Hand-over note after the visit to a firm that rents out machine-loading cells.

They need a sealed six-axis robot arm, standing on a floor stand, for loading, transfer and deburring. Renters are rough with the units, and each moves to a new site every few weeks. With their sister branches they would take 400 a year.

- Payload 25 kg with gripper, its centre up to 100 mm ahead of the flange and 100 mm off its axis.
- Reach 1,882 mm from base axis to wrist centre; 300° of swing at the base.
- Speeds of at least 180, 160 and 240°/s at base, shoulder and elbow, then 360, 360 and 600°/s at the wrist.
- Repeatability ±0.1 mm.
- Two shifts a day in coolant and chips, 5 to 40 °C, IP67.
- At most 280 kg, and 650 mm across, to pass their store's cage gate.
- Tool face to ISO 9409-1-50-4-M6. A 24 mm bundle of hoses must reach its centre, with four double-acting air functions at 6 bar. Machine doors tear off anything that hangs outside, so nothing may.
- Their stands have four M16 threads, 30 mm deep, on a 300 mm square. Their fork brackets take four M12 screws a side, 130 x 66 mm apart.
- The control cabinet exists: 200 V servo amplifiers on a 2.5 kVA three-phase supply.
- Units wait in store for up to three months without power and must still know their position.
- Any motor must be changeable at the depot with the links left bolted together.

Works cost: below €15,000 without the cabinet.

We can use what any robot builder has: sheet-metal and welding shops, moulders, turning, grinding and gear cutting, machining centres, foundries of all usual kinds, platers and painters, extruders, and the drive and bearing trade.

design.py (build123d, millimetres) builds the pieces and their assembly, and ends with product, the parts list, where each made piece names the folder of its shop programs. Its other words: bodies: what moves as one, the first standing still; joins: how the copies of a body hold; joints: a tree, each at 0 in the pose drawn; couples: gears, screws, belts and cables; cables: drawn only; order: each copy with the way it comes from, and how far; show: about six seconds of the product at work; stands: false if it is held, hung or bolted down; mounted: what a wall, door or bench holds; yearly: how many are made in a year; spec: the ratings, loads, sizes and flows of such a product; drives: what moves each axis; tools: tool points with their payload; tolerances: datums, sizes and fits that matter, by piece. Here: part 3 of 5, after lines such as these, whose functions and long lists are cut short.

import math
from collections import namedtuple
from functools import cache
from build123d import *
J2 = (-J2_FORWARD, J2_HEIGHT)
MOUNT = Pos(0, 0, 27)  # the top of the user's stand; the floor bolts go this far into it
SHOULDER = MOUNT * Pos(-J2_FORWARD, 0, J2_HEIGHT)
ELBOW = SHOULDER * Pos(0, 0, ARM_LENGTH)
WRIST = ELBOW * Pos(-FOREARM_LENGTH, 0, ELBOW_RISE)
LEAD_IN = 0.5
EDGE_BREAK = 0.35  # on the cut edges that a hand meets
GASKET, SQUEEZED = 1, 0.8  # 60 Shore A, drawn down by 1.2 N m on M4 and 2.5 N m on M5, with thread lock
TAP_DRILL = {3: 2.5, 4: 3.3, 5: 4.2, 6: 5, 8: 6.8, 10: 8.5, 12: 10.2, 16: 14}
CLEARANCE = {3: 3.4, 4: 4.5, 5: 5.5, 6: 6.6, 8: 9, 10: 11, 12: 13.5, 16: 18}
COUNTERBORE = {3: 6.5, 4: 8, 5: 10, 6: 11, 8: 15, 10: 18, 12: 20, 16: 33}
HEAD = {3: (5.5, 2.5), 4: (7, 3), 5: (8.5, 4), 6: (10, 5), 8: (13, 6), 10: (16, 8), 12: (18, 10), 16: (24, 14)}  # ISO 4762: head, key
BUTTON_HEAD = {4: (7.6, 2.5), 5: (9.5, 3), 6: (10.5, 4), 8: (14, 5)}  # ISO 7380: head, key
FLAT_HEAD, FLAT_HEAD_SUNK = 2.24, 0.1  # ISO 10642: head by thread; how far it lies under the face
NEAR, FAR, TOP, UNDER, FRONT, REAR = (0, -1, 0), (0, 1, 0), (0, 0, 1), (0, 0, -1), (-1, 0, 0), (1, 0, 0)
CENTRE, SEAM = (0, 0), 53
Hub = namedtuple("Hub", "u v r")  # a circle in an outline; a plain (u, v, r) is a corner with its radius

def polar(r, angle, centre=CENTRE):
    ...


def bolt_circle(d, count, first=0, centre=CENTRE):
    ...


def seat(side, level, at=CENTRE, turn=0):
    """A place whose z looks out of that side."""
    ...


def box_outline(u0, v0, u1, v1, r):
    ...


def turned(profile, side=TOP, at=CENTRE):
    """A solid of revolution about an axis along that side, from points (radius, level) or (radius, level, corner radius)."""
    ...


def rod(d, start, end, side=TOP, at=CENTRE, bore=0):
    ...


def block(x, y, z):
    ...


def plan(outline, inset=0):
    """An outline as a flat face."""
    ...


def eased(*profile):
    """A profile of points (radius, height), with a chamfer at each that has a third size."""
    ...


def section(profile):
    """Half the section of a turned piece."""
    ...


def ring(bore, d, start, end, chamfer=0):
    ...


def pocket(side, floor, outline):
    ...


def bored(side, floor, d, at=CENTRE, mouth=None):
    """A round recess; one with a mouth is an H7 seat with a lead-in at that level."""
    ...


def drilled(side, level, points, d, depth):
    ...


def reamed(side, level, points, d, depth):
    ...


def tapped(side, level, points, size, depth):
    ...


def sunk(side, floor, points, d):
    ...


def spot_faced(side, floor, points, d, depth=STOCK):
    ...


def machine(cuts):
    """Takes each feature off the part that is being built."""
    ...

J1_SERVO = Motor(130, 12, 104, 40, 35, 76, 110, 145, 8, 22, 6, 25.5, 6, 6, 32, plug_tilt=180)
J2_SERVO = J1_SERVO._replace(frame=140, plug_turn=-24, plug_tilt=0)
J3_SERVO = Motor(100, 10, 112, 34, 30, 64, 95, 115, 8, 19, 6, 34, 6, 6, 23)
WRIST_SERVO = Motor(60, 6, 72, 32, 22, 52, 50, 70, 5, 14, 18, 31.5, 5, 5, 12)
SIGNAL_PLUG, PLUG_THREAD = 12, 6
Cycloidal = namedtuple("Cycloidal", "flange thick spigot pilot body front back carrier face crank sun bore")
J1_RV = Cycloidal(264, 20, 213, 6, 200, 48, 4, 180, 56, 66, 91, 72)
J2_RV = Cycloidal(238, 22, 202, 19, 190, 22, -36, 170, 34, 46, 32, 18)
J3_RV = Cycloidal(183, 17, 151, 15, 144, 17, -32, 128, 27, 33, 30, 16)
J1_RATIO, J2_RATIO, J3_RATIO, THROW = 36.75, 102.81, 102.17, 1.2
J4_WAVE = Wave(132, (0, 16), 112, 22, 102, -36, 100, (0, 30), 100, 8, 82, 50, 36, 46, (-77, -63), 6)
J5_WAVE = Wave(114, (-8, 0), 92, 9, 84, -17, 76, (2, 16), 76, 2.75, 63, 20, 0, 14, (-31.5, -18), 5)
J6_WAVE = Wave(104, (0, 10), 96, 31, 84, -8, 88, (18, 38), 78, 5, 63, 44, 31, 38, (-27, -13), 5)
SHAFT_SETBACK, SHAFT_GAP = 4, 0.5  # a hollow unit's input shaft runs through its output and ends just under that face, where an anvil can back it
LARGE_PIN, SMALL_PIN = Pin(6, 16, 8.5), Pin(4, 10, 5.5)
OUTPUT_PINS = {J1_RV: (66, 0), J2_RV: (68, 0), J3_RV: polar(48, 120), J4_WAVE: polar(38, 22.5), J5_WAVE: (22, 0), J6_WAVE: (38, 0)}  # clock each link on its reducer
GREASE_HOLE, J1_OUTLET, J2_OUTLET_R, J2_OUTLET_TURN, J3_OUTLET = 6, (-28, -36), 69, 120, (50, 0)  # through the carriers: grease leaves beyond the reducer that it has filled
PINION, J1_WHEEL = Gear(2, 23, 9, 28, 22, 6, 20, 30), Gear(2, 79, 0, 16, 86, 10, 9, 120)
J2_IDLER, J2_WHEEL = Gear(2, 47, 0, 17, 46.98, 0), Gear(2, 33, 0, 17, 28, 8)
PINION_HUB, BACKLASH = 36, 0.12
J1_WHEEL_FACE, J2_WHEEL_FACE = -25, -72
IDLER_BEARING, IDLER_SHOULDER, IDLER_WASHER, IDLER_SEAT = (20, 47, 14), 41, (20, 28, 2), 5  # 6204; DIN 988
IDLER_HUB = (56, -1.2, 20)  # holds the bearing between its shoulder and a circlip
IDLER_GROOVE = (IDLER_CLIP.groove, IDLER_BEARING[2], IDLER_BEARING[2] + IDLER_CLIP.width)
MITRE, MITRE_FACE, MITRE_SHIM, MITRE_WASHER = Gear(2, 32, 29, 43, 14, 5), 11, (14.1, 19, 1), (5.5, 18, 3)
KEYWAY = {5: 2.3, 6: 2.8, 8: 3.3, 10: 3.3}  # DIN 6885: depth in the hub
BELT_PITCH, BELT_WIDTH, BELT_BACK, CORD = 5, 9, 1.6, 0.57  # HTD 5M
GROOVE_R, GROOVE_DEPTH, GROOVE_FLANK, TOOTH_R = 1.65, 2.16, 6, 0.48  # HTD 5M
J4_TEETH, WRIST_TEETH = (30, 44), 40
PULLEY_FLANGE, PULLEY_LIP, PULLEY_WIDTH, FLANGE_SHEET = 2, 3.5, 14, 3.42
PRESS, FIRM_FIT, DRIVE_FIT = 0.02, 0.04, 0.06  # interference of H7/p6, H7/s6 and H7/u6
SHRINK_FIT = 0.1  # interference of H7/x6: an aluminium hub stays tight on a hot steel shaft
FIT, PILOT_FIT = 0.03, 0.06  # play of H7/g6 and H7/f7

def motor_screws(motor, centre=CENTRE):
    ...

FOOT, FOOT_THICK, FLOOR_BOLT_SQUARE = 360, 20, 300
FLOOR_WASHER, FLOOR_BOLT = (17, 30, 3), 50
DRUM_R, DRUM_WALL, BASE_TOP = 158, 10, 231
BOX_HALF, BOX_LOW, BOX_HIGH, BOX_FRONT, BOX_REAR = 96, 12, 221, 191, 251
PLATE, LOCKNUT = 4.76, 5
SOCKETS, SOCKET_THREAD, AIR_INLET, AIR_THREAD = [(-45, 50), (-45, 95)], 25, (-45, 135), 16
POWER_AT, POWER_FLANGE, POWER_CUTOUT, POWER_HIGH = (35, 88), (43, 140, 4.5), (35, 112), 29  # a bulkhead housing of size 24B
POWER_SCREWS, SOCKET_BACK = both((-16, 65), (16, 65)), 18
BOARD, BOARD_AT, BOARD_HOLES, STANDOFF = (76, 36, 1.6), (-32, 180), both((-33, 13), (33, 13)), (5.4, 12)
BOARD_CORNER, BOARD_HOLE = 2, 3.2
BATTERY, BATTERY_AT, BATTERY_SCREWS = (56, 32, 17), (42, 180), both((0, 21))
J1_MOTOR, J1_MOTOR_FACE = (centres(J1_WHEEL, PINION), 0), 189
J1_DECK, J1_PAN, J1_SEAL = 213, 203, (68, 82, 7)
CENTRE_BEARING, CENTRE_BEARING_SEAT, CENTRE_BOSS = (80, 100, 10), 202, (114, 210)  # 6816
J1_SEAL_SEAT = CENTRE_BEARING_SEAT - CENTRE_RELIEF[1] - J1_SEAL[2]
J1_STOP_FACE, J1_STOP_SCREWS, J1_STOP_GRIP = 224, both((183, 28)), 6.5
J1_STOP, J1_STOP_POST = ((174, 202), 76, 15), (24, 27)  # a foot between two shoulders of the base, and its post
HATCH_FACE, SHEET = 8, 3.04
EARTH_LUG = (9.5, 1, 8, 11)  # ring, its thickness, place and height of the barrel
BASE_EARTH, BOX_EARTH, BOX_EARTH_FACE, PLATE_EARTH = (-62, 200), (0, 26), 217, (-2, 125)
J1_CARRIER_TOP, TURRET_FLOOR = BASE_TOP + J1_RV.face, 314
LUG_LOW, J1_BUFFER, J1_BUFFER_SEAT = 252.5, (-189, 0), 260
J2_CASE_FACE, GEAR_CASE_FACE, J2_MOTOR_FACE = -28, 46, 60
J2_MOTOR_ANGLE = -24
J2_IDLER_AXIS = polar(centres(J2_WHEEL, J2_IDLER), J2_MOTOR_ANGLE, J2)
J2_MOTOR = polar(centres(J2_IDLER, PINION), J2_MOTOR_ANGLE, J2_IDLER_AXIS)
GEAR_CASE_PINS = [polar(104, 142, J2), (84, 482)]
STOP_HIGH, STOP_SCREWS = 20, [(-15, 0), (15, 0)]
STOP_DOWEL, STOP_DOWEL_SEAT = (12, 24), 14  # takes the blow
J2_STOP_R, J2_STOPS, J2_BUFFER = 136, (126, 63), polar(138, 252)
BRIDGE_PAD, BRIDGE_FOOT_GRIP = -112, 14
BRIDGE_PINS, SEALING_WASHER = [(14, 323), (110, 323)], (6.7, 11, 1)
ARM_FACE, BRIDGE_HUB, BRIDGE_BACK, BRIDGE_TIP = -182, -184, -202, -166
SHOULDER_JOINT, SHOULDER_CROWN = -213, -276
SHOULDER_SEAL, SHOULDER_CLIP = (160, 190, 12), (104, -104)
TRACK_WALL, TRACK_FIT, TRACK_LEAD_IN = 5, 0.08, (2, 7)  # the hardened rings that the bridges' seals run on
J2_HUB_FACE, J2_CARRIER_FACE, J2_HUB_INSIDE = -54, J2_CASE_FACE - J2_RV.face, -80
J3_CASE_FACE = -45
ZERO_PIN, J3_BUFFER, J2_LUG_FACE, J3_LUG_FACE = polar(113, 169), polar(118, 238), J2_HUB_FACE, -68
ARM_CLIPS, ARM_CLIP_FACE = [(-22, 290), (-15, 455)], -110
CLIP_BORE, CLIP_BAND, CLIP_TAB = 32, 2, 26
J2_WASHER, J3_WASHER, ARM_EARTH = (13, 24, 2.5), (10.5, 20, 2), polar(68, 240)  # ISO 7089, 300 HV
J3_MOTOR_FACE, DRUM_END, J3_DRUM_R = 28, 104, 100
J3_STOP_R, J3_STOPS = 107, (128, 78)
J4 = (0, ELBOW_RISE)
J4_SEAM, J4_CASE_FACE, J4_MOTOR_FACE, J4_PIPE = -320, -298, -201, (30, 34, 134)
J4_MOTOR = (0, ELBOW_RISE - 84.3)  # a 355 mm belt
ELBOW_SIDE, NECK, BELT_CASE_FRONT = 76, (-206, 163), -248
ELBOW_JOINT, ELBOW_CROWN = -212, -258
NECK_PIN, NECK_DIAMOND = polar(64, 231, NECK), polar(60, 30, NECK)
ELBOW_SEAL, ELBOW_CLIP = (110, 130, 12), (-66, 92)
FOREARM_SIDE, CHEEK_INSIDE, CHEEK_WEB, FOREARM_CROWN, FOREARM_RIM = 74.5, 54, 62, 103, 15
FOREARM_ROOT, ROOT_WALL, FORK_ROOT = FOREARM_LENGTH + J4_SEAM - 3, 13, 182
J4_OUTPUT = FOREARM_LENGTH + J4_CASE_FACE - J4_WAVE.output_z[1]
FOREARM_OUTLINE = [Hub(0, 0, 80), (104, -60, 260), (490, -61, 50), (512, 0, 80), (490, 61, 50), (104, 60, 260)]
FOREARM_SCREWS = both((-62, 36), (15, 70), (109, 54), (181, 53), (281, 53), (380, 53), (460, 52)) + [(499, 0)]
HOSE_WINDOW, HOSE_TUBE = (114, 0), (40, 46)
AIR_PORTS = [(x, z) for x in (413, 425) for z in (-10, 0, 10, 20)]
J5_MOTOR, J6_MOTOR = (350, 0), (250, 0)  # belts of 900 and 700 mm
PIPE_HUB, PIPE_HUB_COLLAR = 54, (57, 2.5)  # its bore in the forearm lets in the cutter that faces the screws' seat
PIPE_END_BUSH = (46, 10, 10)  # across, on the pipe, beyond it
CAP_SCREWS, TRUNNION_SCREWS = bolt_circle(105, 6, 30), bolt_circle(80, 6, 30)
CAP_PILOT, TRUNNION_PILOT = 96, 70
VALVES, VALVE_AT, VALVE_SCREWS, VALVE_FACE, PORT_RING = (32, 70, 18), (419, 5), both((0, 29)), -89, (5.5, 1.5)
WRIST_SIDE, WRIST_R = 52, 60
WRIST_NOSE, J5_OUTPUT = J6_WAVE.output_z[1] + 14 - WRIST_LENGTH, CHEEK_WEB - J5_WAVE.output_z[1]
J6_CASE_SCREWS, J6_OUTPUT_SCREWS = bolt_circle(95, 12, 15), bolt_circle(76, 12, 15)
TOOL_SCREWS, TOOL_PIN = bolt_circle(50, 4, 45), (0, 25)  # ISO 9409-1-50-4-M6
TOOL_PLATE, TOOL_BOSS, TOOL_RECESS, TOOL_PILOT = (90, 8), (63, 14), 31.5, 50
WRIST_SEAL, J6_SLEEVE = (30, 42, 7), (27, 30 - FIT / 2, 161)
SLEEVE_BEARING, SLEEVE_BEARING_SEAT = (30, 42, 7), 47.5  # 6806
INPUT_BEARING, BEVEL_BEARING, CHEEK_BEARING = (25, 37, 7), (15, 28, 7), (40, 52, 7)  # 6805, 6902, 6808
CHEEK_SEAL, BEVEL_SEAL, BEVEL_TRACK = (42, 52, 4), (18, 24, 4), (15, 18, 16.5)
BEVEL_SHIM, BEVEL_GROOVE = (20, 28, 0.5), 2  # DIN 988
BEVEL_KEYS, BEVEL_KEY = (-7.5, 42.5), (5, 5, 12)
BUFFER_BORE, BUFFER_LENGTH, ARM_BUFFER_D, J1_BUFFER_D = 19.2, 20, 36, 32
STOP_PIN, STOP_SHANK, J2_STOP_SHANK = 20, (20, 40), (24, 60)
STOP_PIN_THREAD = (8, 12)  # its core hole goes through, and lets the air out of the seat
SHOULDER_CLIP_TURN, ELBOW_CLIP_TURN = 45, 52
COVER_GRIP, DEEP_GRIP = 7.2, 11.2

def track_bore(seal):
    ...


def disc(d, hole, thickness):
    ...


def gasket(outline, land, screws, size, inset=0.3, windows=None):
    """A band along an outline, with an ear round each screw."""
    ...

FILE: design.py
def make_forearm_gasket():
    return gasket(FOREARM_OUTLINE, 6, FOREARM_SCREWS, 4)


def make_battery_board():
    with BuildPart() as board:
        with BuildSketch():
            RectangleRounded(*BOARD[:2], BOARD_CORNER)
            with Locations(BOARD_HOLES):
                Circle(BOARD_HOLE / 2, mode=Mode.SUBTRACT)
        extrude(amount=BOARD[2])
    return board.part


# ---------------------------------------------------------------- stops
STOP_GRIP = 11
STOP_OUTLINE = [(-14, -23, 3), (9, -28, 3), (14, 0, 110), (9, 28, 3), (-14, 23, 3), (-11, 0, 90)]  # a segment of a ring, whose ends meet the buffer square
STOP_HOLES = [(v, u) for u, v in STOP_SCREWS]
J1_STOP_OUTLINE = box_outline(J1_STOP[0][0], -J1_STOP[1] / 2, J1_STOP[0][1], J1_STOP[1] / 2, 3)
STOP_BLOCK_CUTS = [spot_faced(TOP, STOP_GRIP, STOP_HOLES, COUNTERBORE[8], STOP_HIGH - STOP_GRIP), drilled(TOP, STOP_HIGH, STOP_HOLES, CLEARANCE[8], STOP_HIGH + 0.5),
                   bored(UNDER, STOP_DOWEL[1] - STOP_DOWEL_SEAT + 0.5, STOP_DOWEL[0], mouth=0)]
J1_STOP_CUTS = [*[pocket(TOP, J1_STOP[2], box_outline(J1_STOP[0][0] - 12, y, J1_STOP[0][1] + 12, y + 36, 7)) for y in (J1_STOP_POST[0] / 2, -J1_STOP_POST[0] / 2 - 36)],
                spot_faced(TOP, J1_STOP_GRIP, J1_STOP_SCREWS, HEAD[8][0] + 1, J1_STOP[2] - J1_STOP_GRIP), drilled(TOP, J1_STOP[2], J1_STOP_SCREWS, CLEARANCE[8], J1_STOP[2] + 0.5)]


def stop(outline, high, cuts):
    with BuildPart() as piece:
        extrude(plan(outline), amount=high, dir=TOP)
        machine(cuts)
    return piece.part


def stop_pin_profile(d, depth):
    neck = [(d / 2, -2), (STOP_PIN / 2, 0)] if d > STOP_PIN else []
    return eased((0, -depth), (d / 2, -depth, 1), *neck, (STOP_PIN / 2, BUFFER_LENGTH, 1), (0, BUFFER_LENGTH))


def stop_pin(d, depth):
    size, length = STOP_PIN_THREAD
    with BuildPart() as pin:
        revolve(section(stop_pin_profile(d, depth)), Axis.Z)
        machine([drilled(UNDER, -depth, [CENTRE], TAP_DRILL[size], depth + BUFFER_LENGTH), tapped(TOP, BUFFER_LENGTH, [CENTRE], size, length)])
    return pin.part


def make_stop_pin():
    return stop_pin(*STOP_SHANK)


def make_j2_stop_pin():
    return stop_pin(*J2_STOP_SHANK)


def make_stop_block():
    return stop(STOP_OUTLINE, STOP_HIGH, STOP_BLOCK_CUTS)


def make_j1_stop():
    return stop(J1_STOP_OUTLINE, J1_STOP_POST[1], J1_STOP_CUTS)


# ---------------------------------------------------------------- gears and pulleys
def half_tooth(module, teeth, r):
    """Half the angle of an involute tooth of 20 degrees at this radius."""
    pitch, involute = module * teeth / 2, lambda angle: math.tan(angle) - angle
    base = pitch * math.cos(math.radians(20))
    return math.degrees((math.pi * module - BACKLASH) / 4 / pitch + involute(math.radians(20)) - involute(math.acos(min(base / r, 1))))


def toothed(gear):
    """The outline of a spur gear, with a radius in each root."""
    module, count = gear[:2]
    pitch = module * count / 2
    radii = (pitch - 1.12 * module, pitch, pitch + 1.1 * module)
    edges = []
    for k in range(count):
        middle = 360 * k / count
        up, down, beyond = ([polar(r, at + way * half_tooth(module, count, r)) for r in radii] for at, way in ((middle, -1), (middle, 1), (middle + 360 / count, -1)))
        root = polar(pitch - 1.25 * module, middle + 180 / count)
        edges += [Edge.make_three_point_arc(*up), Edge.make_line(up[2], down[2]), Edge.make_three_point_arc(*down[::-1]), Edge.make_three_point_arc(down[0], root, beyond[0])]
    return Face(Wire(edges))


def gear_blank(gear):
    bore, tip = gear.bore / 2, gear.module * (gear.teeth + 2) / 2
    rim = [(tip, gear.start, LEAD_IN), (tip, gear.end, LEAD_IN)]
    if not gear.key:
        shoulder, (d, low, high) = IDLER_SHOULDER / 2, IDLER_HUB
        return eased((shoulder, low, 0.3), (d / 2, low, 0.3), (d / 2, gear.start), *rim, (d / 2, gear.end), (d / 2, high, LEAD_IN), (bore, high, LEAD_IN), (bore, 0), (shoulder, 0))
    hub = [(PINION_HUB / 2, 0, LEAD_IN), (PINION_HUB / 2, gear.start)] if gear.start else []
    recess = [(gear.recess / 2, gear.end), (gear.recess / 2, gear.web), (bore, gear.web, LEAD_IN)] if gear.web else [(bore, gear.end, LEAD_IN)]
    return eased((bore, 0, LEAD_IN), *hub, *rim, *recess)


def keyway(bore, key, start, end):
    return block((0, bore / 2 + KEYWAY[key]), (-key / 2, key / 2), (start, end))


def spur_gear(gear):
    low, high = (0, gear.end) if gear.key else IDLER_HUB[1:]
    with BuildPart() as wheel:
        revolve(section(gear_blank(gear)), Axis.Z)
        extrude(Pos(0, 0, low) * toothed(gear), amount=high - low, dir=TOP, mode=Mode.INTERSECT)
        if gear.key:
            add(keyway(gear.bore, gear.key, 0, gear.end), mode=Mode.SUBTRACT)
    return wheel.part


def make_pinion():
    return spur_gear(PINION)


def make_j1_wheel():
    return spur_gear(J1_WHEEL)


def make_j2_idler():
    with BuildPart() as idler:
        add(spur_gear(J2_IDLER))
        revolve(section(ring(IDLER_SHOULDER, *IDLER_GROOVE)), Axis.Z, mode=Mode.SUBTRACT)
    return idler.part


def make_j2_wheel():
    return spur_gear(J2_WHEEL)


def pulley_radius(teeth):
    return teeth * BELT_PITCH / math.tau - CORD


def pulley_blank(teeth, bore):
    r = pulley_radius(teeth)
    lip = round(r + PULLEY_LIP)
    return eased((bore / 2, 0, LEAD_IN), (lip, 0, 0.3), (lip, PULLEY_FLANGE), (r + 0.2, PULLEY_FLANGE), (r + 0.2, PULLEY_WIDTH, 0.5), (bore / 2, PULLEY_WIDTH, LEAD_IN))


def pulley_teeth(teeth):
    """The outline of a toothed pulley: each groove has a round bottom, flanks that open outward and a radius at both tips."""
    bottom, tip = pulley_radius(teeth) - GROOVE_DEPTH + GROOVE_R, pulley_radius(teeth) - TOOTH_R
    half = GROOVE_FLANK + math.degrees(math.asin((GROOVE_R + TOOTH_R - bottom * math.sin(math.radians(GROOVE_FLANK))) / tip))
    return [Hub(*polar(r, 360 * k / teeth + aside), size) for k in range(teeth) for r, aside, size in ((tip, -half, TOOTH_R), (bottom, 0, -GROOVE_R), (tip, half, TOOTH_R))]


def pulley(teeth, bore, key):
    with BuildPart() as wheel:
        revolve(section(pulley_blank(teeth, bore)), Axis.Z)
        with BuildSketch(Plane.XY.offset(PULLEY_FLANGE)):
            Circle(pulley_radius(teeth) + 1)
            add(plan(pulley_teeth(teeth)), mode=Mode.SUBTRACT)
        extrude(amount=PULLEY_WIDTH, mode=Mode.SUBTRACT)
        add(keyway(bore, key, 0, PULLEY_WIDTH), mode=Mode.SUBTRACT)
    return wheel.part


def make_wrist_pulley():
    return pulley(WRIST_TEETH, WRIST_SERVO.shaft, WRIST_SERVO.key)


def make_j4_motor_pulley():
    return pulley(J4_TEETH[0], WRIST_SERVO.shaft, WRIST_SERVO.key)


def make_j4_pulley():
    return pulley(J4_TEETH[1], J4_WAVE.seat - SHRINK_FIT, J4_WAVE.key)


# ---------------------------------------------------------------- turned pieces
SLEEVE_R, SLEEVE_SEAT = J1_SEAL[0] / 2, (J1_SEAL[0] + DRIVE_FIT) / 2
SLEEVE_FOOT, SLEEVE_TOP = J1_SEAL_SEAT - 1.5 - J1_CARRIER_TOP, TURRET_FLOOR - J1_CARRIER_TOP
J1_SLEEVE = eased((30, SLEEVE_FOOT, 1), (SLEEVE_R - 1.2, SLEEVE_FOOT), (SLEEVE_R, SLEEVE_FOOT + 4), (SLEEVE_R, 0), (38, 0), (38, 4), (SLEEVE_SEAT, 4),
                  (SLEEVE_SEAT, SLEEVE_TOP, LEAD_IN), (30, SLEEVE_TOP, 2))
HOSE_BORE, HOSE_R = HOSE_TUBE[0] / 2, HOSE_TUBE[1] / 2
HOSE_PROFILE = eased((HOSE_BORE, -8, LEAD_IN), (HOSE_R - 1 + DRIVE_FIT / 2, -8, LEAD_IN), (HOSE_R - 1 + DRIVE_FIT / 2, 0), (HOSE_R, 0), (HOSE_R, 40.5, LEAD_IN), (HOSE_BORE, 40.5, 1.5))
HOSE_GROOVE = (43.2, 33.5, 36.3)
BEVEL_SEAT, CHEEK_SEAT, CHEEK_JOURNAL = BEVEL_BEARING[1] / 2, (CHEEK_BEARING[1] - PRESS) / 2, (CHEEK_BEARING[0] - FIT / 2) / 2
TRUNNION_R, CAP_R, TRUNNION_GRIP, CAP_GRIP = (TRUNNION_PILOT - PILOT_FIT) / 2, (CAP_PILOT - PILOT_FIT) / 2, 6, 8
SEAL_TRACK, OUTER_BEARING, BEVEL_SEAL_SEAT = CHEEK_SEAL[0] / 2, BEVEL_TRACK[2] - 1, BEVEL_SEAL[2] - 0.5
SHIM_SEAT = OUTER_BEARING - BEVEL_SHIM[2]
TRUNNION = eased((BEVEL_SEAT, -8, LEAD_IN), (TRUNNION_R, -8, LEAD_IN), (TRUNNION_R, 0), (45, 0), (45, TRUNNION_GRIP, LEAD_IN), (SEAL_TRACK, TRUNNION_GRIP), (SEAL_TRACK, 16.5, LEAD_IN),
                 (CHEEK_JOURNAL, 16.5), (CHEEK_JOURNAL, 24, LEAD_IN), (BEVEL_SEAT, 24, LEAD_IN), (BEVEL_SEAT, SHIM_SEAT), (10.5, SHIM_SEAT),
                 (10.5, BEVEL_SEAL_SEAT), (BEVEL_SEAL[1] / 2, BEVEL_SEAL_SEAT), (BEVEL_SEAL[1] / 2, -1, 0.3), (BEVEL_SEAT, -1))
CAP_INSIDE, CAP_SHOULDER = 2.5, 14
BEARING_CAP = eased((45.5, -5), (CAP_R, -5, LEAD_IN), (CAP_R, 0), (57, 0), (57, CAP_GRIP, LEAD_IN), (31, CAP_GRIP), (31, 16.5, LEAD_IN), (24, 16.5),
                    (24, CAP_SHOULDER), (CHEEK_SEAT, CAP_SHOULDER), (CHEEK_SEAT, CAP_INSIDE, LEAD_IN), (45.5, CAP_INSIDE))
BEVEL_END, BEVEL_JOURNAL, END_THREAD = (MITRE.bore - FIT / 2) / 2, (BEVEL_BEARING[0] + PRESS / 2) / 2, 13
BEVEL_COLLAR = 2 * BEVEL_BEARING[2] + BEVEL_TRACK[2]
BEVEL_SHAFT = eased((0, -14.5), (BEVEL_END, -14.5, LEAD_IN), (BEVEL_END, 0.5), (BEVEL_JOURNAL, 0.5, 0.3), (BEVEL_JOURNAL, BEVEL_COLLAR), (9.25, BEVEL_COLLAR), (9.25, 36),
                    (BEVEL_END, 36), (BEVEL_END, 49.5, LEAD_IN), (0, 49.5))
IDLER_JOURNAL, IDLER_HEAD = (IDLER_BEARING[0] - FIT / 2) / 2, IDLER_WASHER[2] + IDLER_BEARING[2]
IDLER_PIN = eased((0, 0.5 - IDLER_SEAT), (IDLER_JOURNAL, 0.5 - IDLER_SEAT, LEAD_IN), (IDLER_JOURNAL, IDLER_HEAD), (13, IDLER_HEAD), (13, IDLER_HEAD + 4, LEAD_IN), (0, IDLER_HEAD + 4))
SLEEVE_HOLE, TOOL_PILOT_R, TOOL_GRIP = (J6_SLEEVE[1] - FIRM_FIT) / 2, (TOOL_PILOT - FIT) / 2, 3.8
TOOL_FLANGE = eased((SLEEVE_HOLE, -3, LEAD_IN), (TOOL_PILOT_R, -3, LEAD_IN), (TOOL_PILOT_R, 0), (TOOL_PLATE[0] / 2, 0, LEAD_IN), (TOOL_PLATE[0] / 2, TOOL_PLATE[1], 1),
                    (TOOL_BOSS[0] / 2, TOOL_PLATE[1]), (TOOL_BOSS[0] / 2, TOOL_BOSS[1], LEAD_IN), (TOOL_RECESS / 2, TOOL_BOSS[1], LEAD_IN), (TOOL_RECESS / 2, 8),
                    (J6_SLEEVE[0] / 2, 8, EDGE_BREAK), (J6_SLEEVE[0] / 2, 5), (SLEEVE_HOLE, 5))
TOOL_FLANGE_CUTS = [sunk(TOP, TOOL_GRIP, J6_OUTPUT_SCREWS, COUNTERBORE[4]), drilled(TOP, TOOL_GRIP, J6_OUTPUT_SCREWS, CLEARANCE[4], TOOL_GRIP + 0.3),
                    tapped(TOP, TOOL_BOSS[1], TOOL_SCREWS, 6, 8), reamed(TOP, TOOL_BOSS[1], [TOOL_PIN], 6, 7), reamed(TOP, TOOL_PLATE[1], [OUTPUT_PINS[J6_WAVE]], SMALL_PIN.d, TOOL_PLATE[1] + 0.5)]


def make_j1_sleeve():
    with BuildPart() as sleeve:
        revolve(section(J1_SLEEVE), Axis.Z)
    return sleeve.part


def pipe_profile(bore, d, length):
    return ring(bore, d, 0, length, LEAD_IN)


def make_j4_pipe():
    with BuildPart() as pipe:
        revolve(section(pipe_profile(*J4_PIPE)), Axis.Z)
    return pipe.part


PIPE_SEAT, PIPE_HUB_STEP = (J4_PIPE[1] - DRIVE_FIT) / 2, ROOT_WALL - PIPE_HUB_COLLAR[1]
PIPE_HUB_PROFILE = eased((PIPE_SEAT, 0, LEAD_IN), (PIPE_HUB / 2, 0, LEAD_IN), (PIPE_HUB / 2, PIPE_HUB_STEP), (PIPE_HUB_COLLAR[0] / 2, PIPE_HUB_STEP),
                         (PIPE_HUB_COLLAR[0] / 2, ROOT_WALL - 0.5, 0.3), (PIPE_SEAT, ROOT_WALL - 0.5, LEAD_IN))


def make_j4_pipe_hub():
    with BuildPart() as hub:
        revolve(section(PIPE_HUB_PROFILE), Axis.Z)
    return hub.part


def make_j6_sleeve():
    with BuildPart() as sleeve:
        revolve(section(pipe_profile(*J6_SLEEVE)), Axis.Z)
    return sleeve.part


def track_profile(seal, stock=0):
    """A seal's ring, with a long lead-in for the lip; stock is what is ground off it."""
    bore, r, length = track_bore(seal) / 2 - stock, seal[0] / 2 + stock, BRIDGE_TIP - BRIDGE_HUB
    return eased((bore, 0, 1), (r, 0, LEAD_IN), (r, length - TRACK_LEAD_IN[1]), (r - TRACK_LEAD_IN[0], length), (bore, length, LEAD_IN))


def make_shoulder_seal_track():
    with BuildPart() as track:
        revolve(section(track_profile(SHOULDER_SEAL)), Axis.Z)
    return track.part


def make_elbow_seal_track():
    with BuildPart() as track:
        revolve(section(track_profile(ELBOW_SEAL)), Axis.Z)
    return track.part


def make_idler_pin():
    with BuildPart() as pin:
        revolve(section(IDLER_PIN), Axis.Z)
        machine([tapped(UNDER, IDLER_PIN[0][1], [CENTRE], 8, END_THREAD)])
    return pin.part


def make_hose_tube():
    with BuildPart() as tube:
        revolve(section(HOSE_PROFILE), Axis.Z)
        revolve(section(ring(HOSE_GROOVE[0], HOSE_TUBE[1] + 1, *HOSE_GROOVE[1:])), Axis.Z, mode=Mode.SUBTRACT)
    return tube.part


def make_trunnion():
    with BuildPart() as trunnion:
        revolve(section(TRUNNION), Axis.Z)
        with Locations(TRUNNION_SCREWS):
            Hole(CLEARANCE[5] / 2)
    return trunnion.part


def make_bearing_cap():
    with BuildPart() as cap:
        revolve(section(BEARING_CAP), Axis.Z)
        with Locations(CAP_SCREWS):
            Hole(CLEARANCE[5] / 2)
    return cap.part


KEY_FLOOR = MITRE.bore / 2 - 3


def make_bevel_shaft():
    with BuildPart() as shaft:
        revolve(section(BEVEL_SHAFT), Axis.Z)
        with BuildSketch(Plane.YZ.offset(KEY_FLOOR)):
            with Locations([(0, z) for z in BEVEL_KEYS]):
                SlotOverall(BEVEL_KEY[2], BEVEL_KEY[0], rotation=90)
        extrude(amount=BEVEL_KEY[1], mode=Mode.SUBTRACT)
        machine([tapped(UNDER, BEVEL_SHAFT[0][1], [CENTRE], 5, END_THREAD), tapped(TOP, BEVEL_SHAFT[-1][1], [CENTRE], 5, END_THREAD)])
    return shaft.part


def make_tool_flange():
    with BuildPart() as flange:
        revolve(section(TOOL_FLANGE), Axis.Z)
        machine(TOOL_FLANGE_CUTS)
    return flange.part


# ---------------------------------------------------------------- servo motors, shaft along z from the mounting face
def revolved(profile):
    with BuildPart() as piece:
        revolve(section(profile), Axis.Z)
    return piece.part


def feather(d, key, start, end):
    """A parallel key as it stands out of its shaft."""
    return block((d / 2 - 1, d / 2 + KEYWAY[key] - 0.3), (FIT / 2 - key / 2, key / 2 - FIT / 2), (start + 1, end - 1))


def power_socket(motor):
    return Rot(0, 0, motor.plug_turn) * Pos(motor.square / 2 + motor.plug / 2 + 1, 0, 18 - motor.frame) * Rot(motor.plug_tilt, 0, 0) * Pos(0, 0, 10)


def encoder_socket(motor):
    return Pos(motor.cap / 2 + PLUG_THREAD, 0, -motor.frame - motor.brake - motor.encoder / 2) * Rot(0, 90, 0)


@cache
def make_motor_frame(motor):
    r, neck, rear = motor.square / 2 - 1, motor.shaft / 2 + 3, -motor.frame
    socket = power_socket(motor).position
    with BuildPart() as frame:
        with BuildSketch():
            RectangleRounded(motor.square, motor.square, motor.square / 8)
            with Locations(motor_screws(motor)):
                Circle(CLEARANCE[motor.screw] / 2, mode=Mode.SUBTRACT)
        extrude(amount=-motor.flange)
        revolve(section(eased((0, rear), (r, rear), (r, -1), (motor.spigot / 2 - FIT / 2, -1), (motor.spigot / 2 - FIT / 2, 4, LEAD_IN), (0, 4))), Axis.Z)
        with BuildSketch(Plane.XY.offset(rear + 8)):
            add(plan([Hub(*at, motor.plug / 2 + 2) for at in (CENTRE, (socket.X, socket.Y))]))
        extrude(amount=20)
        add(power_socket(motor) * rod(motor.plug, -PLUG_THREAD - 1, 0), mode=Mode.SUBTRACT)
        revolve(section([(0, rear), (neck + 7, rear), (neck + 7, rear + 8), (r - 4, rear + 8), (r - 4, -motor.flange - 2), (neck + 7, -motor.flange - 2),
                         (neck + 7, 0), (neck + 0.1, 0), (neck + 0.1, 4), (0, 4)]), Axis.Z, mode=Mode.SUBTRACT)
    return frame.part


@cache
def make_stator(motor):
    r, front, rear = motor.square / 2 - 5, -motor.flange - 4, 10 - motor.frame
    gap, head = round(0.6 * r), motor.square / 12
    return revolved([(gap + 2, rear), (r - 3, rear), (r - 3, rear + head), (r, rear + head), (r, front - head), (r - 3, front - head), (r - 3, front),
                     (gap + 2, front), (gap + 2, front - head), (gap, front - head), (gap, rear + head), (gap + 2, rear + head)])


@cache
def make_rotor(motor):
    r, neck, head = motor.square / 2 - 5, motor.shaft / 2 + 3, motor.square / 12
    brake, encoder = -motor.frame, -motor.frame - motor.brake
    with BuildPart() as rotor:
        revolve(section(eased((0, encoder - 10), (neck, encoder - 10), (neck, motor.shoulder), (motor.shaft / 2 - 0.005, motor.shoulder),
                              (motor.shaft / 2 - 0.005, motor.tip, LEAD_IN), (0, motor.tip))), Axis.Z)
        for radius, start, end in ((round(0.6 * r) - 0.5, brake + 10 + head, -motor.flange - 4 - head), (r - 4, brake - 6.8, brake - 2), (motor.cap / 2 - 7, encoder - 8, encoder - 6)):
            revolve(section(ring(0, 2 * radius, start, end)), Axis.Z)
        add(feather(motor.shaft, motor.key, motor.shoulder, motor.tip))
        add(rod(motor.end, motor.tip - END_THREAD - 3, motor.tip), mode=Mode.SUBTRACT)
    return rotor.part


@cache
def make_motor_bearing(motor):
    return revolved(ring(motor.shaft + 6.05, motor.shaft + 20, 0, 8, 0.3))


@cache
def make_brake(motor):
    r, neck, front = motor.square / 2 - 1, motor.shaft / 2 + 3.5, -motor.frame
    return revolved(eased((neck, front - motor.brake), (r, front - motor.brake, 2), (r, front), (r - 6, front), (r - 6, front - 7), (neck, front - 7)))


@cache
def make_encoder(motor):
    r, front = motor.cap / 2, -motor.frame - motor.brake
    with BuildPart() as encoder:
        revolve(section(eased((0, front - motor.encoder), (r, front - motor.encoder, 2), (r, front), (r - 4, front), (r - 4, front - 12), (0, front - 12))), Axis.Z)
        add(encoder_socket(motor) * rod(SIGNAL_PLUG + 4, -PLUG_THREAD - 3, 0))
        add(encoder_socket(motor) * rod(SIGNAL_PLUG, -PLUG_THREAD - 1, 0), mode=Mode.SUBTRACT)
    return encoder.part


@cache
def make_plug(d):
    return revolved(eased((0, -PLUG_THREAD), (d / 2, -PLUG_THREAD, LEAD_IN), (d / 2, 0), (d / 2 + 1.5, 0), (d / 2 + 1.5, d / 2, LEAD_IN), (d / 2 - 1, d / 2), (d / 2 - 2, d), (0, d)))


# ---------------------------------------------------------------- cycloidal reducers, output along z from the mounting face
def layer(unit):
    """The width of a main bearing or of a disc."""
    return (unit.front - 8 - unit.back) / 4


def posts(unit, room=0):
    return [plan([Hub(*polar(unit.body / 2 - 27, middle + step), 8.5 + room) for step in (-20, 0, 20)]) for middle in (60, 180, 300)]


def planet(unit):
    return unit.crank - unit.sun / 2


def crank_places(unit):
    return [Pos(*at) for at in bolt_circle(2 * unit.crank, 3)]


def disc_places(unit):
    return [Pos(THROW, 0, unit.back + layer(unit)), Pos(-THROW, 0, unit.back + 2 * layer(unit))]


def main_bearing_places(unit):
    return [Pos(0, 0, unit.back), Pos(0, 0, unit.back + 3 * layer(unit))]


def make_cycloidal_case(unit, screws, size, grip=None):
    body, spigot, low = unit.body / 2, (unit.spigot - FIT) / 2, min(unit.back, -unit.pilot)
    tail = [(body, low, 1), (body, -unit.pilot)] if low < -unit.pilot else []
    neck = [(body, unit.thick), (body, unit.front, 1)] if unit.front > unit.thick else []
    pins, seal = (unit.back + layer(unit), unit.back + 3 * layer(unit)), unit.front - 7
    with BuildPart() as case:
        revolve(section(eased((body - 5, low), *tail, (spigot, -unit.pilot, LEAD_IN), (spigot, -4.3), (spigot - 1.6, -4.3), (spigot - 1.6, -1.5), (spigot, -1.5), (spigot, 0),
                              (unit.flange / 2, 0, 1), (unit.flange / 2, unit.thick, 1), *neck, (unit.carrier / 2 + 6, unit.front), (unit.carrier / 2 + 6, seal),
                              (body - 5, seal), (body - 5, pins[1]), (body - 9, pins[1]), (body - 9, pins[0]), (body - 5, pins[0]))), Axis.Z)
        with Locations([(*at, unit.thick) for at in screws]):
            if grip:
                CounterBoreHole(CLEARANCE[size] / 2, HEAD[size][0] / 2 + 0.5, unit.thick - grip, unit.thick)
            else:
                Hole(size / 2, unit.thick)
    return case.part


def make_cycloidal_carrier(unit, screws, d, depth, outlet=None):
    race, wide, shoulder = unit.body / 2 - 16 - FIT, layer(unit), unit.front - 8
    journal, end = unit.bore / 2 + 4, unit.face if unit is J1_RV else unit.face - 8
    with BuildPart() as carrier:
        revolve(section(ring(0, 2 * race, unit.back, unit.back + wide)), Axis.Z)
        revolve(section(eased((0, shoulder - wide), (race, shoulder - wide), (race, shoulder), (unit.carrier / 2 - FIT / 2, shoulder),
                              (unit.carrier / 2 - FIT / 2, unit.face, LEAD_IN), (0, unit.face))), Axis.Z)
        with BuildSketch(Plane.XY.offset(unit.back)):
            add(posts(unit))
        extrude(amount=4 * wide)
        revolve(section([(0, unit.back), (journal, unit.back), (journal, unit.back + 3), (journal + 2, unit.back + 3), (journal + 2, unit.back + 6),
                         (unit.bore / 2, unit.back + 6), (unit.bore / 2, end), (0, end)]), Axis.Z, mode=Mode.SUBTRACT)
        add([place * rod(planet(unit) - 5, unit.back, shoulder) for place in crank_places(unit)], mode=Mode.SUBTRACT)
        with Locations([(*at, unit.face) for at in screws]):
            Hole(d / 2, depth)
        with Locations((*OUTPUT_PINS[unit], unit.face)):
            Hole(LARGE_PIN.d / 2, LARGE_PIN.shank)
        if outlet:
            add(rod(GREASE_HOLE, shoulder - wide, unit.face, at=outlet), mode=Mode.SUBTRACT)
    return carrier.part


@cache
def make_cycloid_disc(unit):
    with BuildPart() as lobed:
        with BuildSketch(Plane.XY.offset(0.4)):
            Circle(unit.body / 2 - 9.3 - THROW)
            Circle(unit.bore / 2 + THROW, mode=Mode.SUBTRACT)
            add(posts(unit, THROW + 0.3), mode=Mode.SUBTRACT)
            with Locations(crank_places(unit)):
                Circle(planet(unit) / 2 + 1, mode=Mode.SUBTRACT)
        extrude(amount=layer(unit) - 0.8)
    return lobed.part


@cache
def make_crank(unit):
    r, wide = planet(unit), layer(unit)
    with BuildPart() as crank:
        revolve(section(ring(0, r - 5, unit.back - 10, unit.back + 4 * wide - 0.2)), Axis.Z)
        revolve(section(ring(0, 2 * r - 0.6, unit.back - 10, unit.back - 2, LEAD_IN)), Axis.Z)
        add([place * rod(r + 2, 0, wide) for place in disc_places(unit)])
    return crank.part


@cache
def make_main_bearing(unit):
    return revolved(ring(unit.body - 32, unit.body - 10, 0, layer(unit), LEAD_IN))


def cycloidal_input(unit, *steps):
    """The sun gear with its journal, in front of a shaft of steps (radius, height)."""
    journal, sun, bore = unit.bore / 2 + 4 - FIT, unit.sun / 2, steps[0][0]
    return section(eased(*steps, (sun, steps[-1][1]), (sun, unit.back - 2), (journal, unit.back - 2), (journal, unit.back + 3.1),
                         (journal + 1.8, unit.back + 3.1), (journal + 1.8, unit.back + 5.9), (bore, unit.back + 5.9)))


def make_j1_input():
    seat, journal, shoulder = J1_WHEEL.bore / 2 + DRIVE_FIT / 2, CENTRE_BEARING[0] / 2 - PRESS / 4, J1_WHEEL_FACE + J1_WHEEL.end
    end = CENTRE_BEARING_SEAT - BASE_TOP
    step = end + CENTRE_BEARING[2]
    with BuildPart() as hub:
        revolve(cycloidal_input(J1_RV, (SLEEVE_R + 1, end), (journal, end, LEAD_IN), (journal, step), (seat, step, LEAD_IN), (seat, shoulder)), Axis.Z)
        add(feather(J1_WHEEL.bore, J1_WHEEL.key, shoulder - J1_WHEEL.web, shoulder))
    return hub.part


def make_j2_input():
    seat, journal, shoulder = J2_WHEEL.bore / 2 + FIRM_FIT / 2, INPUT_BEARING[0] / 2 + PRESS / 4, J2_WHEEL_FACE + J2_WHEEL.end
    step = J2_WHEEL_FACE - 3
    with BuildPart() as shaft:
        revolve(cycloidal_input(J2_RV, (0, step - INPUT_BEARING[2]), (journal, step - INPUT_BEARING[2], LEAD_IN), (journal, step), (seat, step, 0.3), (seat, shoulder)), Axis.Z)
        add(feather(J2_WHEEL.bore, J2_WHEEL.key, J2_WHEEL_FACE, shoulder))
    return shaft.part


def make_j3_input():
    mouth = J3_CASE_FACE - J3_MOTOR_FACE + J3_SERVO.shoulder
    floor = mouth + J3_SERVO.tip - J3_SERVO.shoulder + 1
    with BuildPart() as sun:
        revolve(cycloidal_input(J3_RV, (0, mouth), (J3_RV.sun / 2 + 1, mouth, LEAD_IN), (J3_RV.sun / 2 + 1, J3_RV.back - 12)), Axis.Z)
        add([rod(J3_SERVO.shaft + 0.01, mouth, floor), keyway(J3_SERVO.shaft, J3_SERVO.key, mouth, floor)], mode=Mode.SUBTRACT)
    return sun.part


# ---------------------------------------------------------------- strain-wave units, output along z from the mounting face
def rollers(unit):
    """The section of the crossed rollers."""
    low, high = unit.output_z[0], unit.front_z - 2.5
    r, z, half = unit.race / 2, (low + high) / 2, unit.roller / math.sqrt(2)
    return [(r - half, z), (r, z - half), (r + half, z), (r, z + half)]


def spline_zone(unit):
    return unit.back_z + 5, unit.back_z + 5 + round(0.15 * unit.cup)


def make_wave_case(unit, screws, size):
    (low, high), teeth, race = unit.flange_z, spline_zone(unit), unit.race / 2
    back, front, hub, cup = (unit.back - FIT) / 2, (unit.front - FIT) / 2, unit.hub / 2 + FIT, unit.cup / 2
    with BuildPart() as case:
        revolve(section(eased((hub, unit.back_z), (back, unit.back_z, LEAD_IN), (back, low), (unit.flange / 2, low, LEAD_IN), (unit.flange / 2, high, LEAD_IN), (front, high),
                              (front, unit.front_z, LEAD_IN), (race + 3, unit.front_z), (race + 3, unit.front_z - 2.5), (race + FIT, unit.front_z - 2.5),
                              (race + FIT, unit.output_z[0] - 0.5), (cup + 2, unit.output_z[0] - 0.5), (cup + 2, teeth[1]), (cup + 0.3, teeth[1]),
                              (cup + 0.3, teeth[0] - 1), (hub, teeth[0] - 1))), Axis.Z)
        revolve(section(rollers(unit)), Axis.Z, mode=Mode.SUBTRACT)
        with Locations([(*at, high) for at in screws]):
            Hole(CLEARANCE[size] / 2, high - low)
        if unit is J6_WAVE:
            add([rod(HEAD[size][0] + 0.6, high, unit.front_z, at=at) for at in screws], mode=Mode.SUBTRACT)
    return case.part


def make_flexspline(unit, screws, size, depth):
    (low, high), rim, cup, bore = unit.output_z, spline_zone(unit)[0], unit.cup / 2, unit.hub / 2 + SHAFT_GAP if unit.bore else 0
    with BuildPart() as output:
        revolve(section([(cup - 1, rim), (cup, rim), (cup, low), (unit.race / 2 - FIT / 2, low), (unit.race / 2 - FIT / 2, high - 1), (bore, high - 1), (bore, low), (cup - 1, low)]), Axis.Z)
        revolve(section(eased((bore, unit.front_z + 0.5), (unit.output / 2 - FIT / 2, unit.front_z + 0.5), (unit.output / 2 - FIT / 2, high, LEAD_IN), (bore, high))), Axis.Z)
        revolve(section([(r - FIT, z) for r, z in rollers(unit)]), Axis.Z, mode=Mode.SUBTRACT)
        with Locations([(*at, high) for at in screws]):
            Hole(size / 2, depth)
        with Locations((*OUTPUT_PINS[unit], high)):
            Hole(SMALL_PIN.d / 2, SMALL_PIN.shank)
        if unit is J6_WAVE:
            add(rod(TOOL_PILOT, high - 3.5, high), mode=Mode.SUBTRACT)
    return output.part


def make_wave_generator(unit):
    (end, shoulder), teeth, seat, hub, cam = unit.seat_z, spline_zone(unit), unit.seat / 2 - 0.005, unit.hub / 2, unit.cup / 2 - 1 - FIT
    nose = unit.output_z[1] - SHAFT_SETBACK
    front = [(hub, teeth[1]), (hub, nose), (unit.bore / 2, nose, LEAD_IN)] if unit.bore else [(0, teeth[1])]
    with BuildPart() as generator:
        revolve(section(eased((unit.bore / 2, end), (seat, end, LEAD_IN), (seat, shoulder), (hub, shoulder), (hub, teeth[0] - 0.9), (hub + 3, teeth[0] - 0.9), (hub + 3, teeth[0]),
                              (cam, teeth[0]), (cam, teeth[1]), *front)), Axis.Z)
        add(feather(unit.seat, unit.key, end, shoulder))
        if not unit.bore:
            add(rod(5, end, end + END_THREAD), mode=Mode.SUBTRACT)
    return generator.part


def make_wave_seal(unit):
    return revolved(ring(unit.race - 0.9, unit.race + 6, unit.front_z - 2.5, unit.front_z))


# ---------------------------------------------------------------- other bought parts
def make_mitre_gear(bore, hub):  # apex at the origin
    pitch, slant = MITRE.module * MITRE.teeth / 2, math.sqrt(0.5)
    cone = pitch / slant
    small, tip = 1 - MITRE_FACE / cone, MITRE.module * slant
    flank = []
    for rise_ in (-1.25, -0.6, 0, 0.6, 1.2):
        r = cone + rise_ * MITRE.module
        half = math.radians(180 / (MITRE.teeth / slant) - half_tooth(MITRE.module, MITRE.teeth / slant, r))
        up = (r * math.cos(half) - cone) * slant
        flank.append(Vector(pitch + up, r * math.sin(half) + 0.03, pitch - up))
    gap = flank + [Vector(p.X, -p.Y, p.Z) for p in flank[::-1]]
    cutter = Solid.make_loft([Wire.make_polygon([p * share for p in gap]) for share in (small - 0.04, 1.04)], ruled=True)
    with BuildPart() as gear:
        revolve(section([(bore / 2, MITRE.start), (2 * pitch * small - MITRE.start, MITRE.start), ((pitch + tip) * small, (pitch - tip) * small), (pitch + tip, pitch - tip),
                         (pitch - 5, pitch + 5), (hub / 2, pitch + 5), (hub / 2, MITRE.end), (bore / 2, MITRE.end)]), Axis.Z)
        with PolarLocations(0, MITRE.teeth):
            add(cutter, mode=Mode.SUBTRACT)
        add(keyway(bore, MITRE.key, MITRE.start - 3, MITRE.end), mode=Mode.SUBTRACT)
    return gear.part


def make_belt(first, second, span):
    wheels = [Hub(0, 0, pulley_radius(first)), Hub(span, 0, pulley_radius(second))]
    with BuildPart() as belt:
        with BuildSketch(Plane.XY.offset((PULLEY_FLANGE + PULLEY_WIDTH - BELT_WIDTH) / 2)):
            add(plan(wheels, -BELT_BACK))
            add(plan(wheels), mode=Mode.SUBTRACT)
        extrude(amount=BELT_WIDTH)
    return belt.part


@cache
def make_lip_seal(bore, d, width):
    lip, r = bore / 2 - 0.15, d / 2
    heel = lip + (r - lip) * 0.3
    return revolved([(lip + 0.6, 0), (r, 0), (r, width - LEAD_IN), (r - LEAD_IN, width), (r - 1.5, width), (r - 1.5, 1.8), (heel, 1.8), (heel, 0.8 * width),
                     (lip + 0.8, 0.8 * width), (lip, 0.65 * width), (lip + 0.6, 0.4 * width)])


def make_o_ring(bore, cord):
    with BuildPart() as seal:
        Torus((bore + cord) / 2, cord / 2)
    return seal.part


def race(size):
    return size[0] + 0.32 * (size[1] - size[0])


def raceway(size, groove, play=0):
    r, middle = race(size) / 2 + play, size[2] / 2
    return [(r, 0), *([(r, middle - groove), (r + groove, middle), (r, middle + groove)] if groove else []), (r, size[2])]


@cache
def make_inner_ring(size, groove=0):
    return revolved([(size[0] / 2, 0), *raceway(size, groove), (size[0] / 2, size[2])])


@cache
def make_outer_ring(size, groove=0):
    return revolved(eased((size[1] / 2, 0, 0.3), (size[1] / 2, size[2], 0.3), *raceway(size, groove, 0.02)[::-1]))


def with_socket(profile, key, top, depth):
    with BuildPart() as screw:
        revolve(section(profile), Axis.Z)
        with BuildSketch(Plane.XY.offset(top)):
            RegularPolygon(key / 2, 6, major_radius=False)
        extrude(amount=-depth, mode=Mode.SUBTRACT)
    return screw.part

@cache
def make_screw(standard, size, length):
    head, key = HEAD[size]
    shank = [(0, -length), (size / 2, -length, min(0.12 * size, 0.6)), (size / 2, 0)]
    if standard == "ISO4026":
        return with_socket(eased(*shank, (0, 0)), size / 2, 0, 0.39 * length)
    if standard == "ISO7380":
        r, high = BUTTON_HEAD[size][0] / 2, 0.55 * size
        return with_socket(eased(*shank, (r, 0), (r, 0.15 * high), (0.9 * r, 0.4 * high), (0.41 * r, high), (0, high)), BUTTON_HEAD[size][1], high, 0.3 * size)
    if standard == "ISO10642":
        r = FLAT_HEAD * size / 2
        return with_socket(eased(*shank[:2], (size / 2, size / 2 - r), (r, 0), (0, 0)), BUTTON_HEAD[size][1], 0, 0.44 * size)
    return with_socket(eased(*shank, (head / 2, 0), (head / 2, size, size / 11), (0, size)), key, size, 0.55 * size)


def make_washer(bore, d, thickness):
    return disc(d, bore, thickness)


def make_circlip(size):
    """For a bore, as it sits in its groove: it narrows from its back to the two lugs."""
    r, lug = size.groove / 2, size.hole + 0.3
    turn = math.degrees(math.asin((size.gap / 2 + size.hole) / (r - size.lug + lug)))
    with BuildPart() as clip:
        with BuildSketch():
            Circle(r)
            with Locations(((size.back - size.end) / 2, 0)):
                Circle(r - (size.back + size.end) / 2, mode=Mode.SUBTRACT)
            with PolarLocations(r - size.lug + lug, 2, -turn, 2 * turn, endpoint=True):
                Circle(lug)
                Circle(size.hole / 2, mode=Mode.SUBTRACT)
            with Locations((r, 0)):
                Rectangle(r, size.gap, mode=Mode.SUBTRACT)
        extrude(amount=size.thick)
    return clip.part


@cache
def make_dowel(d, length):
    return revolved(ring(0, d, 0, length, d / 10))


@cache
def make_diamond_pin(d, length, shank):
    """Its head is relieved along x, so that it locates across the line to the round dowel or pilot only."""
    with BuildPart() as pin:
        revolve(section(eased((0, 0), ((d + PRESS) / 2, 0, d / 10), ((d + PRESS) / 2, shank), ((d - FIT) / 2, shank), ((d - FIT) / 2, length, d / 10), (0, length))), Axis.Z)
        with BuildSketch(Plane.XY.offset(shank)):
            Circle(d)
            Polygon((0.42 * d, 0), (0, 0.73 * d), (-0.42 * d, 0), (0, -0.73 * d), align=None, mode=Mode.SUBTRACT)
        extrude(amount=length, mode=Mode.SUBTRACT)
    return pin.part


@cache
def make_key():
    with BuildPart() as key:
        with BuildSketch():
            SlotOverall(BEVEL_KEY[2], BEVEL_KEY[0])
        extrude(amount=BEVEL_KEY[1])
    return key.part


@cache
def make_buffer(d):
    return revolved(eased((BUFFER_BORE / 2, 0), (d / 2, 0), (d / 2, BUFFER_LENGTH, 2), (BUFFER_BORE / 2, BUFFER_LENGTH)))


@cache
def make_earth_lug():
    d, thickness, barrel, high = EARTH_LUG
    with BuildPart() as lug:
        with BuildSketch():
            add(plan([Hub(0, 0, d / 2), Hub(barrel, 0, 3)]))
            Circle(CLEARANCE[5] / 2, mode=Mode.SUBTRACT)
        extrude(amount=thickness)
        with BuildSketch(Pos(barrel, 0)):
            Circle(2.8)
        extrude(amount=high)
    return lug.part


def make_locknut(d):
    with BuildPart() as nut:
        with BuildSketch():
            RegularPolygon(d / 2 + 2.5, 6, major_radius=False)
            Circle(d / 2, mode=Mode.SUBTRACT)
        extrude(amount=LOCKNUT)
    return nut.part


def make_pipe_end_bush():
    """Its rounded mouth leads the harness into the J4 pipe, and keeps it from the pulley."""
    (d, grip, mouth), bore, r = PIPE_END_BUSH, J4_PIPE[0] / 2, (J4_PIPE[1] - DRIVE_FIT) / 2
    with BuildPart() as bush:
        add(turned([(r, -grip), (r + 2.5, -grip), (r + 2.5, 0), (d / 2, mouth / 2), (d / 2, mouth, 1), (bore, mouth, 6.5), (bore, 0), (r, 0)]))
    return bush.part


def make_exhaust():
    head = BUTTON_HEAD[8][0] / 2
    return revolved(eased((2, -14), (2.6, -14), (2.6, -8), (4, -8, LEAD_IN), (4, 0), (head, 0), (head, 3, 1), (2, 3)))


@cache
def make_cable_clip():
    r = CLIP_BORE / 2 + CLIP_BAND
    with BuildPart() as clip:
        with BuildSketch(Plane.XZ):
            with Locations((0, r)):
                Circle(r)
            Rectangle(CLIP_TAB + 6, CLIP_BAND, align=Align.MIN)
            with Locations((0, r)):
                Circle(CLIP_BORE / 2, mode=Mode.SUBTRACT)
        extrude(amount=6, both=True)
        with Locations((CLIP_TAB, 0, CLIP_BAND)):
            Hole(CLEARANCE[5] / 2)
    return clip.part


@cache
def make_panel_socket(d):
    r = d / 2
    return revolved(eased((0, -SOCKET_BACK), (r - 2, -SOCKET_BACK), (r - 2, -10), (r, -10, LEAD_IN), (r, 0), (r + 4.5, 0), (r + 4.5, 4, LEAD_IN), (r + 1, 4), (r + 1, 20, 1), (r - 2, 20), (r - 2, 8), (0, 8)))


def make_power_socket():
    (wide, long, thick), inner = POWER_FLANGE, [size - 1 for size in POWER_CUTOUT]
    with BuildPart() as socket:
        with BuildSketch():
            RectangleRounded(wide, long, 4)
            with Locations(POWER_SCREWS):
                Circle(CLEARANCE[4] / 2, mode=Mode.SUBTRACT)
        extrude(amount=thick)
        with BuildSketch():
            RectangleRounded(wide, POWER_CUTOUT[1] + 8, 5)
        extrude(amount=POWER_HIGH)
        with BuildSketch():
            RectangleRounded(*inner, 3)
        extrude(amount=-SOCKET_BACK)
        with BuildSketch(Plane.XY.offset(POWER_HIGH)):
            RectangleRounded(*inner, 3)
        extrude(amount=-12, mode=Mode.SUBTRACT)
    return socket.part


def make_air_inlet():
    r = AIR_THREAD / 2
    return revolved(eased((3, -SOCKET_BACK), (r - 1, -SOCKET_BACK), (r - 1, -10), (r, -10, LEAD_IN), (r, 0), (r + 3, 0), (r + 3, 5, LEAD_IN), (r, 5), (r, 16, 1), (4, 16), (4, 2), (3, 2)))


@cache
def make_standoff():
    d, length = STANDOFF
    return revolved([(0, 0), (d / 2 + PRESS / 2, 0), (d / 2 + PRESS / 2, length), (1.5, length), (1.5, length - 7), (0, length - 7)])


def make_battery():
    with BuildPart() as pack:
        with BuildSketch():
            RectangleRounded(12, 50, 3)
            with Locations(BATTERY_SCREWS):
                Circle(CLEARANCE[3] / 2, mode=Mode.SUBTRACT)
        extrude(amount=BOARD[2])
        with BuildSketch():
            RectangleRounded(*BATTERY[:2], 3)
        extrude(amount=BATTERY[2])
        fillet(pack.edges().filter_by(Axis.X).group_by(Axis.Z)[-1], 2)
    return pack.part


def make_valve_manifold():
    with BuildPart() as valves:
        Box(*VALVES, align=(Align.CENTER, Align.CENTER, Align.MIN))
        with Locations([(VALVES[0] / 2, VALVE_AT[1] - z, 2) for _, z in AIR_PORTS[:4]]):
            Box(24, 9.5, 14, align=(Align.MIN, Align.CENTER, Align.MIN))
        machine([drilled(UNDER, 0, VALVE_SCREWS, CLEARANCE[4], VALVES[2]), drilled(UNDER, 0, [(x - VALVE_AT[0], VALVE_AT[1] - z) for x, z in AIR_PORTS], 3, 3)])
    return valves.part


# ---------------------------------------------------------------- where things sit
def sheet_at(level, link=MOUNT):
    return link * seat(NEAR, level + (GASKET - SQUEEZED) / 2)


J1_UNIT, J2_UNIT, J3_UNIT = MOUNT * seat(TOP, BASE_TOP), MOUNT * seat(NEAR, J2_CASE_FACE, J2), ELBOW * seat(NEAR, J3_CASE_FACE)
J4_UNIT, J5_UNIT, J6_UNIT = ELBOW * seat(FRONT, J4_CASE_FACE, J4), WRIST * seat(NEAR, CHEEK_WEB), WRIST * seat(FRONT, WRIST_NOSE)
J1_INPUT, J2_INPUT, J6_INPUT = J1_UNIT * Rot(0, 0, 180), J2_UNIT * Rot(0, 0, J2_MOTOR_ANGLE), J6_UNIT * Rot(0, 0, 180 / MITRE.teeth)
J1_DRIVE, J2_DRIVE, J3_DRIVE = MOUNT * seat(TOP, J1_MOTOR_FACE, J1_MOTOR, 180), MOUNT * seat(NEAR, J2_MOTOR_FACE, J2_MOTOR), ELBOW * seat(NEAR, J3_MOTOR_FACE, turn=90)
J4_DRIVE, J5_DRIVE, J6_DRIVE = ELBOW * seat(FRONT, J4_MOTOR_FACE, J4_MOTOR, -90), WRIST * seat(FAR, CHEEK_WEB, J5_MOTOR), WRIST * seat(NEAR, -CHEEK_WEB, J6_MOTOR)
WRIST_DRIVES = J4_DRIVE, J5_DRIVE, J6_DRIVE
DRIVES = list(zip((J1_DRIVE, J2_DRIVE, J3_DRIVE, *WRIST_DRIVES), (J1_SERVO, J2_SERVO, J3_SERVO, *[WRIST_SERVO] * 3)))
IDLER_PIN_AT = MOUNT * seat(NEAR, GEAR_CASE_FACE, J2_IDLER_AXIS, J2_MOTOR_ANGLE)
IDLER_AT = IDLER_PIN_AT * Pos(0, 0, IDLER_WASHER[2])
J1_PINION_AT, J2_PINION_AT = J1_DRIVE * Pos(0, 0, J1_SERVO.shoulder), J2_DRIVE * Rot(0, 0, J2_MOTOR_ANGLE) * Pos(0, 0, J2_SERVO.shoulder)
BEVEL_AT, TRUNNION_AT, CAP_AT = WRIST * seat(NEAR, -MITRE.end - 1), WRIST * seat(NEAR, -WRIST_SIDE), WRIST * seat(NEAR, -CHEEK_WEB)
BEVEL_BEARINGS = [TRUNNION_AT * Pos(0, 0, z) for z in (-8, OUTER_BEARING)]
CHEEK_BEARING_AT = CAP_AT * Pos(0, 0, CAP_SHOULDER - CHEEK_BEARING[2])
FLANGE_AT, HOSE_AT = J6_UNIT * Pos(0, 0, J6_WAVE.output_z[1]), WRIST * seat(NEAR, -CHEEK_WEB, HOSE_WINDOW)
J4_MOTOR_PULLEY, J5_MOTOR_PULLEY, J6_MOTOR_PULLEY = (drive * Pos(0, 0, WRIST_SERVO.shoulder) for drive in WRIST_DRIVES)
J4_PULLEY, J5_PULLEY = (at * Pos(0, 0, unit.seat_z[1]) * Rot(180, 0, 0) for at, unit in ((J4_UNIT, J4_WAVE), (J5_UNIT, J5_WAVE)))
WRIST_PULLEYS = J5_MOTOR_PULLEY, J5_PULLEY, J6_MOTOR_PULLEY, WRIST * seat(NEAR, -CHEEK_WEB - WRIST_SERVO.shoulder)
PULLEY_FACE = Pos(0, 0, PULLEY_WIDTH)
PLATE_INSIDE, HATCH_OUTSIDE = BOX_REAR + SQUEEZED, HATCH_FACE - SQUEEZED - SHEET
PLATE_OUTSIDE = PLATE_INSIDE + PLATE
POST_TIP = PLATE_OUTSIDE - STANDOFF[1]
STOP_PLACES = [MOUNT * seat(NEAR, J2_CASE_FACE, polar(J2_STOP_R, angle, J2), angle) for angle in J2_STOPS]
STOP_PLACES += [ELBOW * seat(NEAR, J3_CASE_FACE, polar(J3_STOP_R, angle), angle) for angle in J3_STOPS]
BUFFER_PLACES = MOUNT * seat(UNDER, J1_BUFFER_SEAT, J1_BUFFER), SHOULDER * seat(FAR, J2_LUG_FACE, J2_BUFFER), ELBOW * seat(FAR, J3_LUG_FACE, J3_BUFFER)
CLIP_PLACES = [SHOULDER * seat(NEAR, SHOULDER_JOINT, SHOULDER_CLIP, SHOULDER_CLIP_TURN), *[SHOULDER * seat(NEAR, ARM_CLIP_FACE, at, 180) for at in ARM_CLIPS],
               ELBOW * seat(NEAR, ELBOW_JOINT, ELBOW_CLIP, ELBOW_CLIP_TURN)]
EARTH_PLACES = (MOUNT * seat(REAR, BOX_FRONT, BASE_EARTH, -90), SHOULDER * seat(NEAR, J2_HUB_INSIDE, ARM_EARTH, 60),
                MOUNT * seat(FRONT, BOX_EARTH_FACE, BOX_EARTH, -90), MOUNT * seat(FRONT, PLATE_INSIDE, PLATE_EARTH, 90))
POWER_SOCKET_AT, CENTRE_BEARING_AT = MOUNT * seat(REAR, PLATE_OUTSIDE, POWER_AT), MOUNT * seat(TOP, CENTRE_BEARING_SEAT)
SLEEVE_BEARING_AT = WRIST * seat(REAR, SLEEVE_BEARING_SEAT)
J1_FLANGE_UNDER, VALVES_AT = J1_MOTOR_FACE - J1_SERVO.flange, WRIST * seat(FAR, VALVE_FACE, VALVE_AT)
J1_BUSH_AT, J4_BUSH_AT = MOUNT * seat(TOP, J1_FLANGE_UNDER), WRIST * seat(FRONT, J4_OUTPUT - ROOT_WALL)
COVER_HEAD, WASHER_TOP = SQUEEZED + COVER_GRIP, FOOT_THICK + FLOOR_WASHER[2]


def on(place, points, level=0, flipped=False):
    return [place * Pos(*at, level) * Rot(180 * flipped, 0, 0) for at in points]


def pinned(face, at, other=CENTRE, pin=LARGE_PIN, flipped=False):
    """A pin that is pressed into this face, or if flipped into the one that lies on it, with its x toward the other."""
    turn = math.degrees(math.atan2(other[1] - at[1], other[0] - at[0]))
    return face * Pos(*at) * Rot(0, 0, turn) * Rot(180 * flipped, 0, 0) * Pos(0, 0, -pin.shank)


def clocking(place, unit):
    if isinstance(unit, Cycloidal):
        return pinned(place * Pos(0, 0, unit.face), OUTPUT_PINS[unit], flipped=True)
    return pinned(place * Pos(0, 0, unit.output_z[1]), OUTPUT_PINS[unit], pin=SMALL_PIN, flipped=True)


GEAR_CASE_JOINT, BRIDGE_JOINT = MOUNT * seat(NEAR, GEAR_CASE_FACE), MOUNT * seat(NEAR, BRIDGE_PAD)
DIAMOND_PINS = [pinned(GEAR_CASE_JOINT, *GEAR_CASE_PINS[::-1], flipped=True), clocking(J1_UNIT, J1_RV), pinned(BRIDGE_JOINT, *BRIDGE_PINS[::-1]),
                clocking(J2_UNIT, J2_RV), clocking(J3_UNIT, J3_RV), pinned(ELBOW * seat(NEAR, -ELBOW_SIDE), NECK_DIAMOND, NECK_PIN)]
SMALL_DIAMOND_PINS = [clocking(J4_UNIT, J4_WAVE), clocking(J5_UNIT, J5_WAVE), clocking(J6_UNIT, J6_WAVE)]
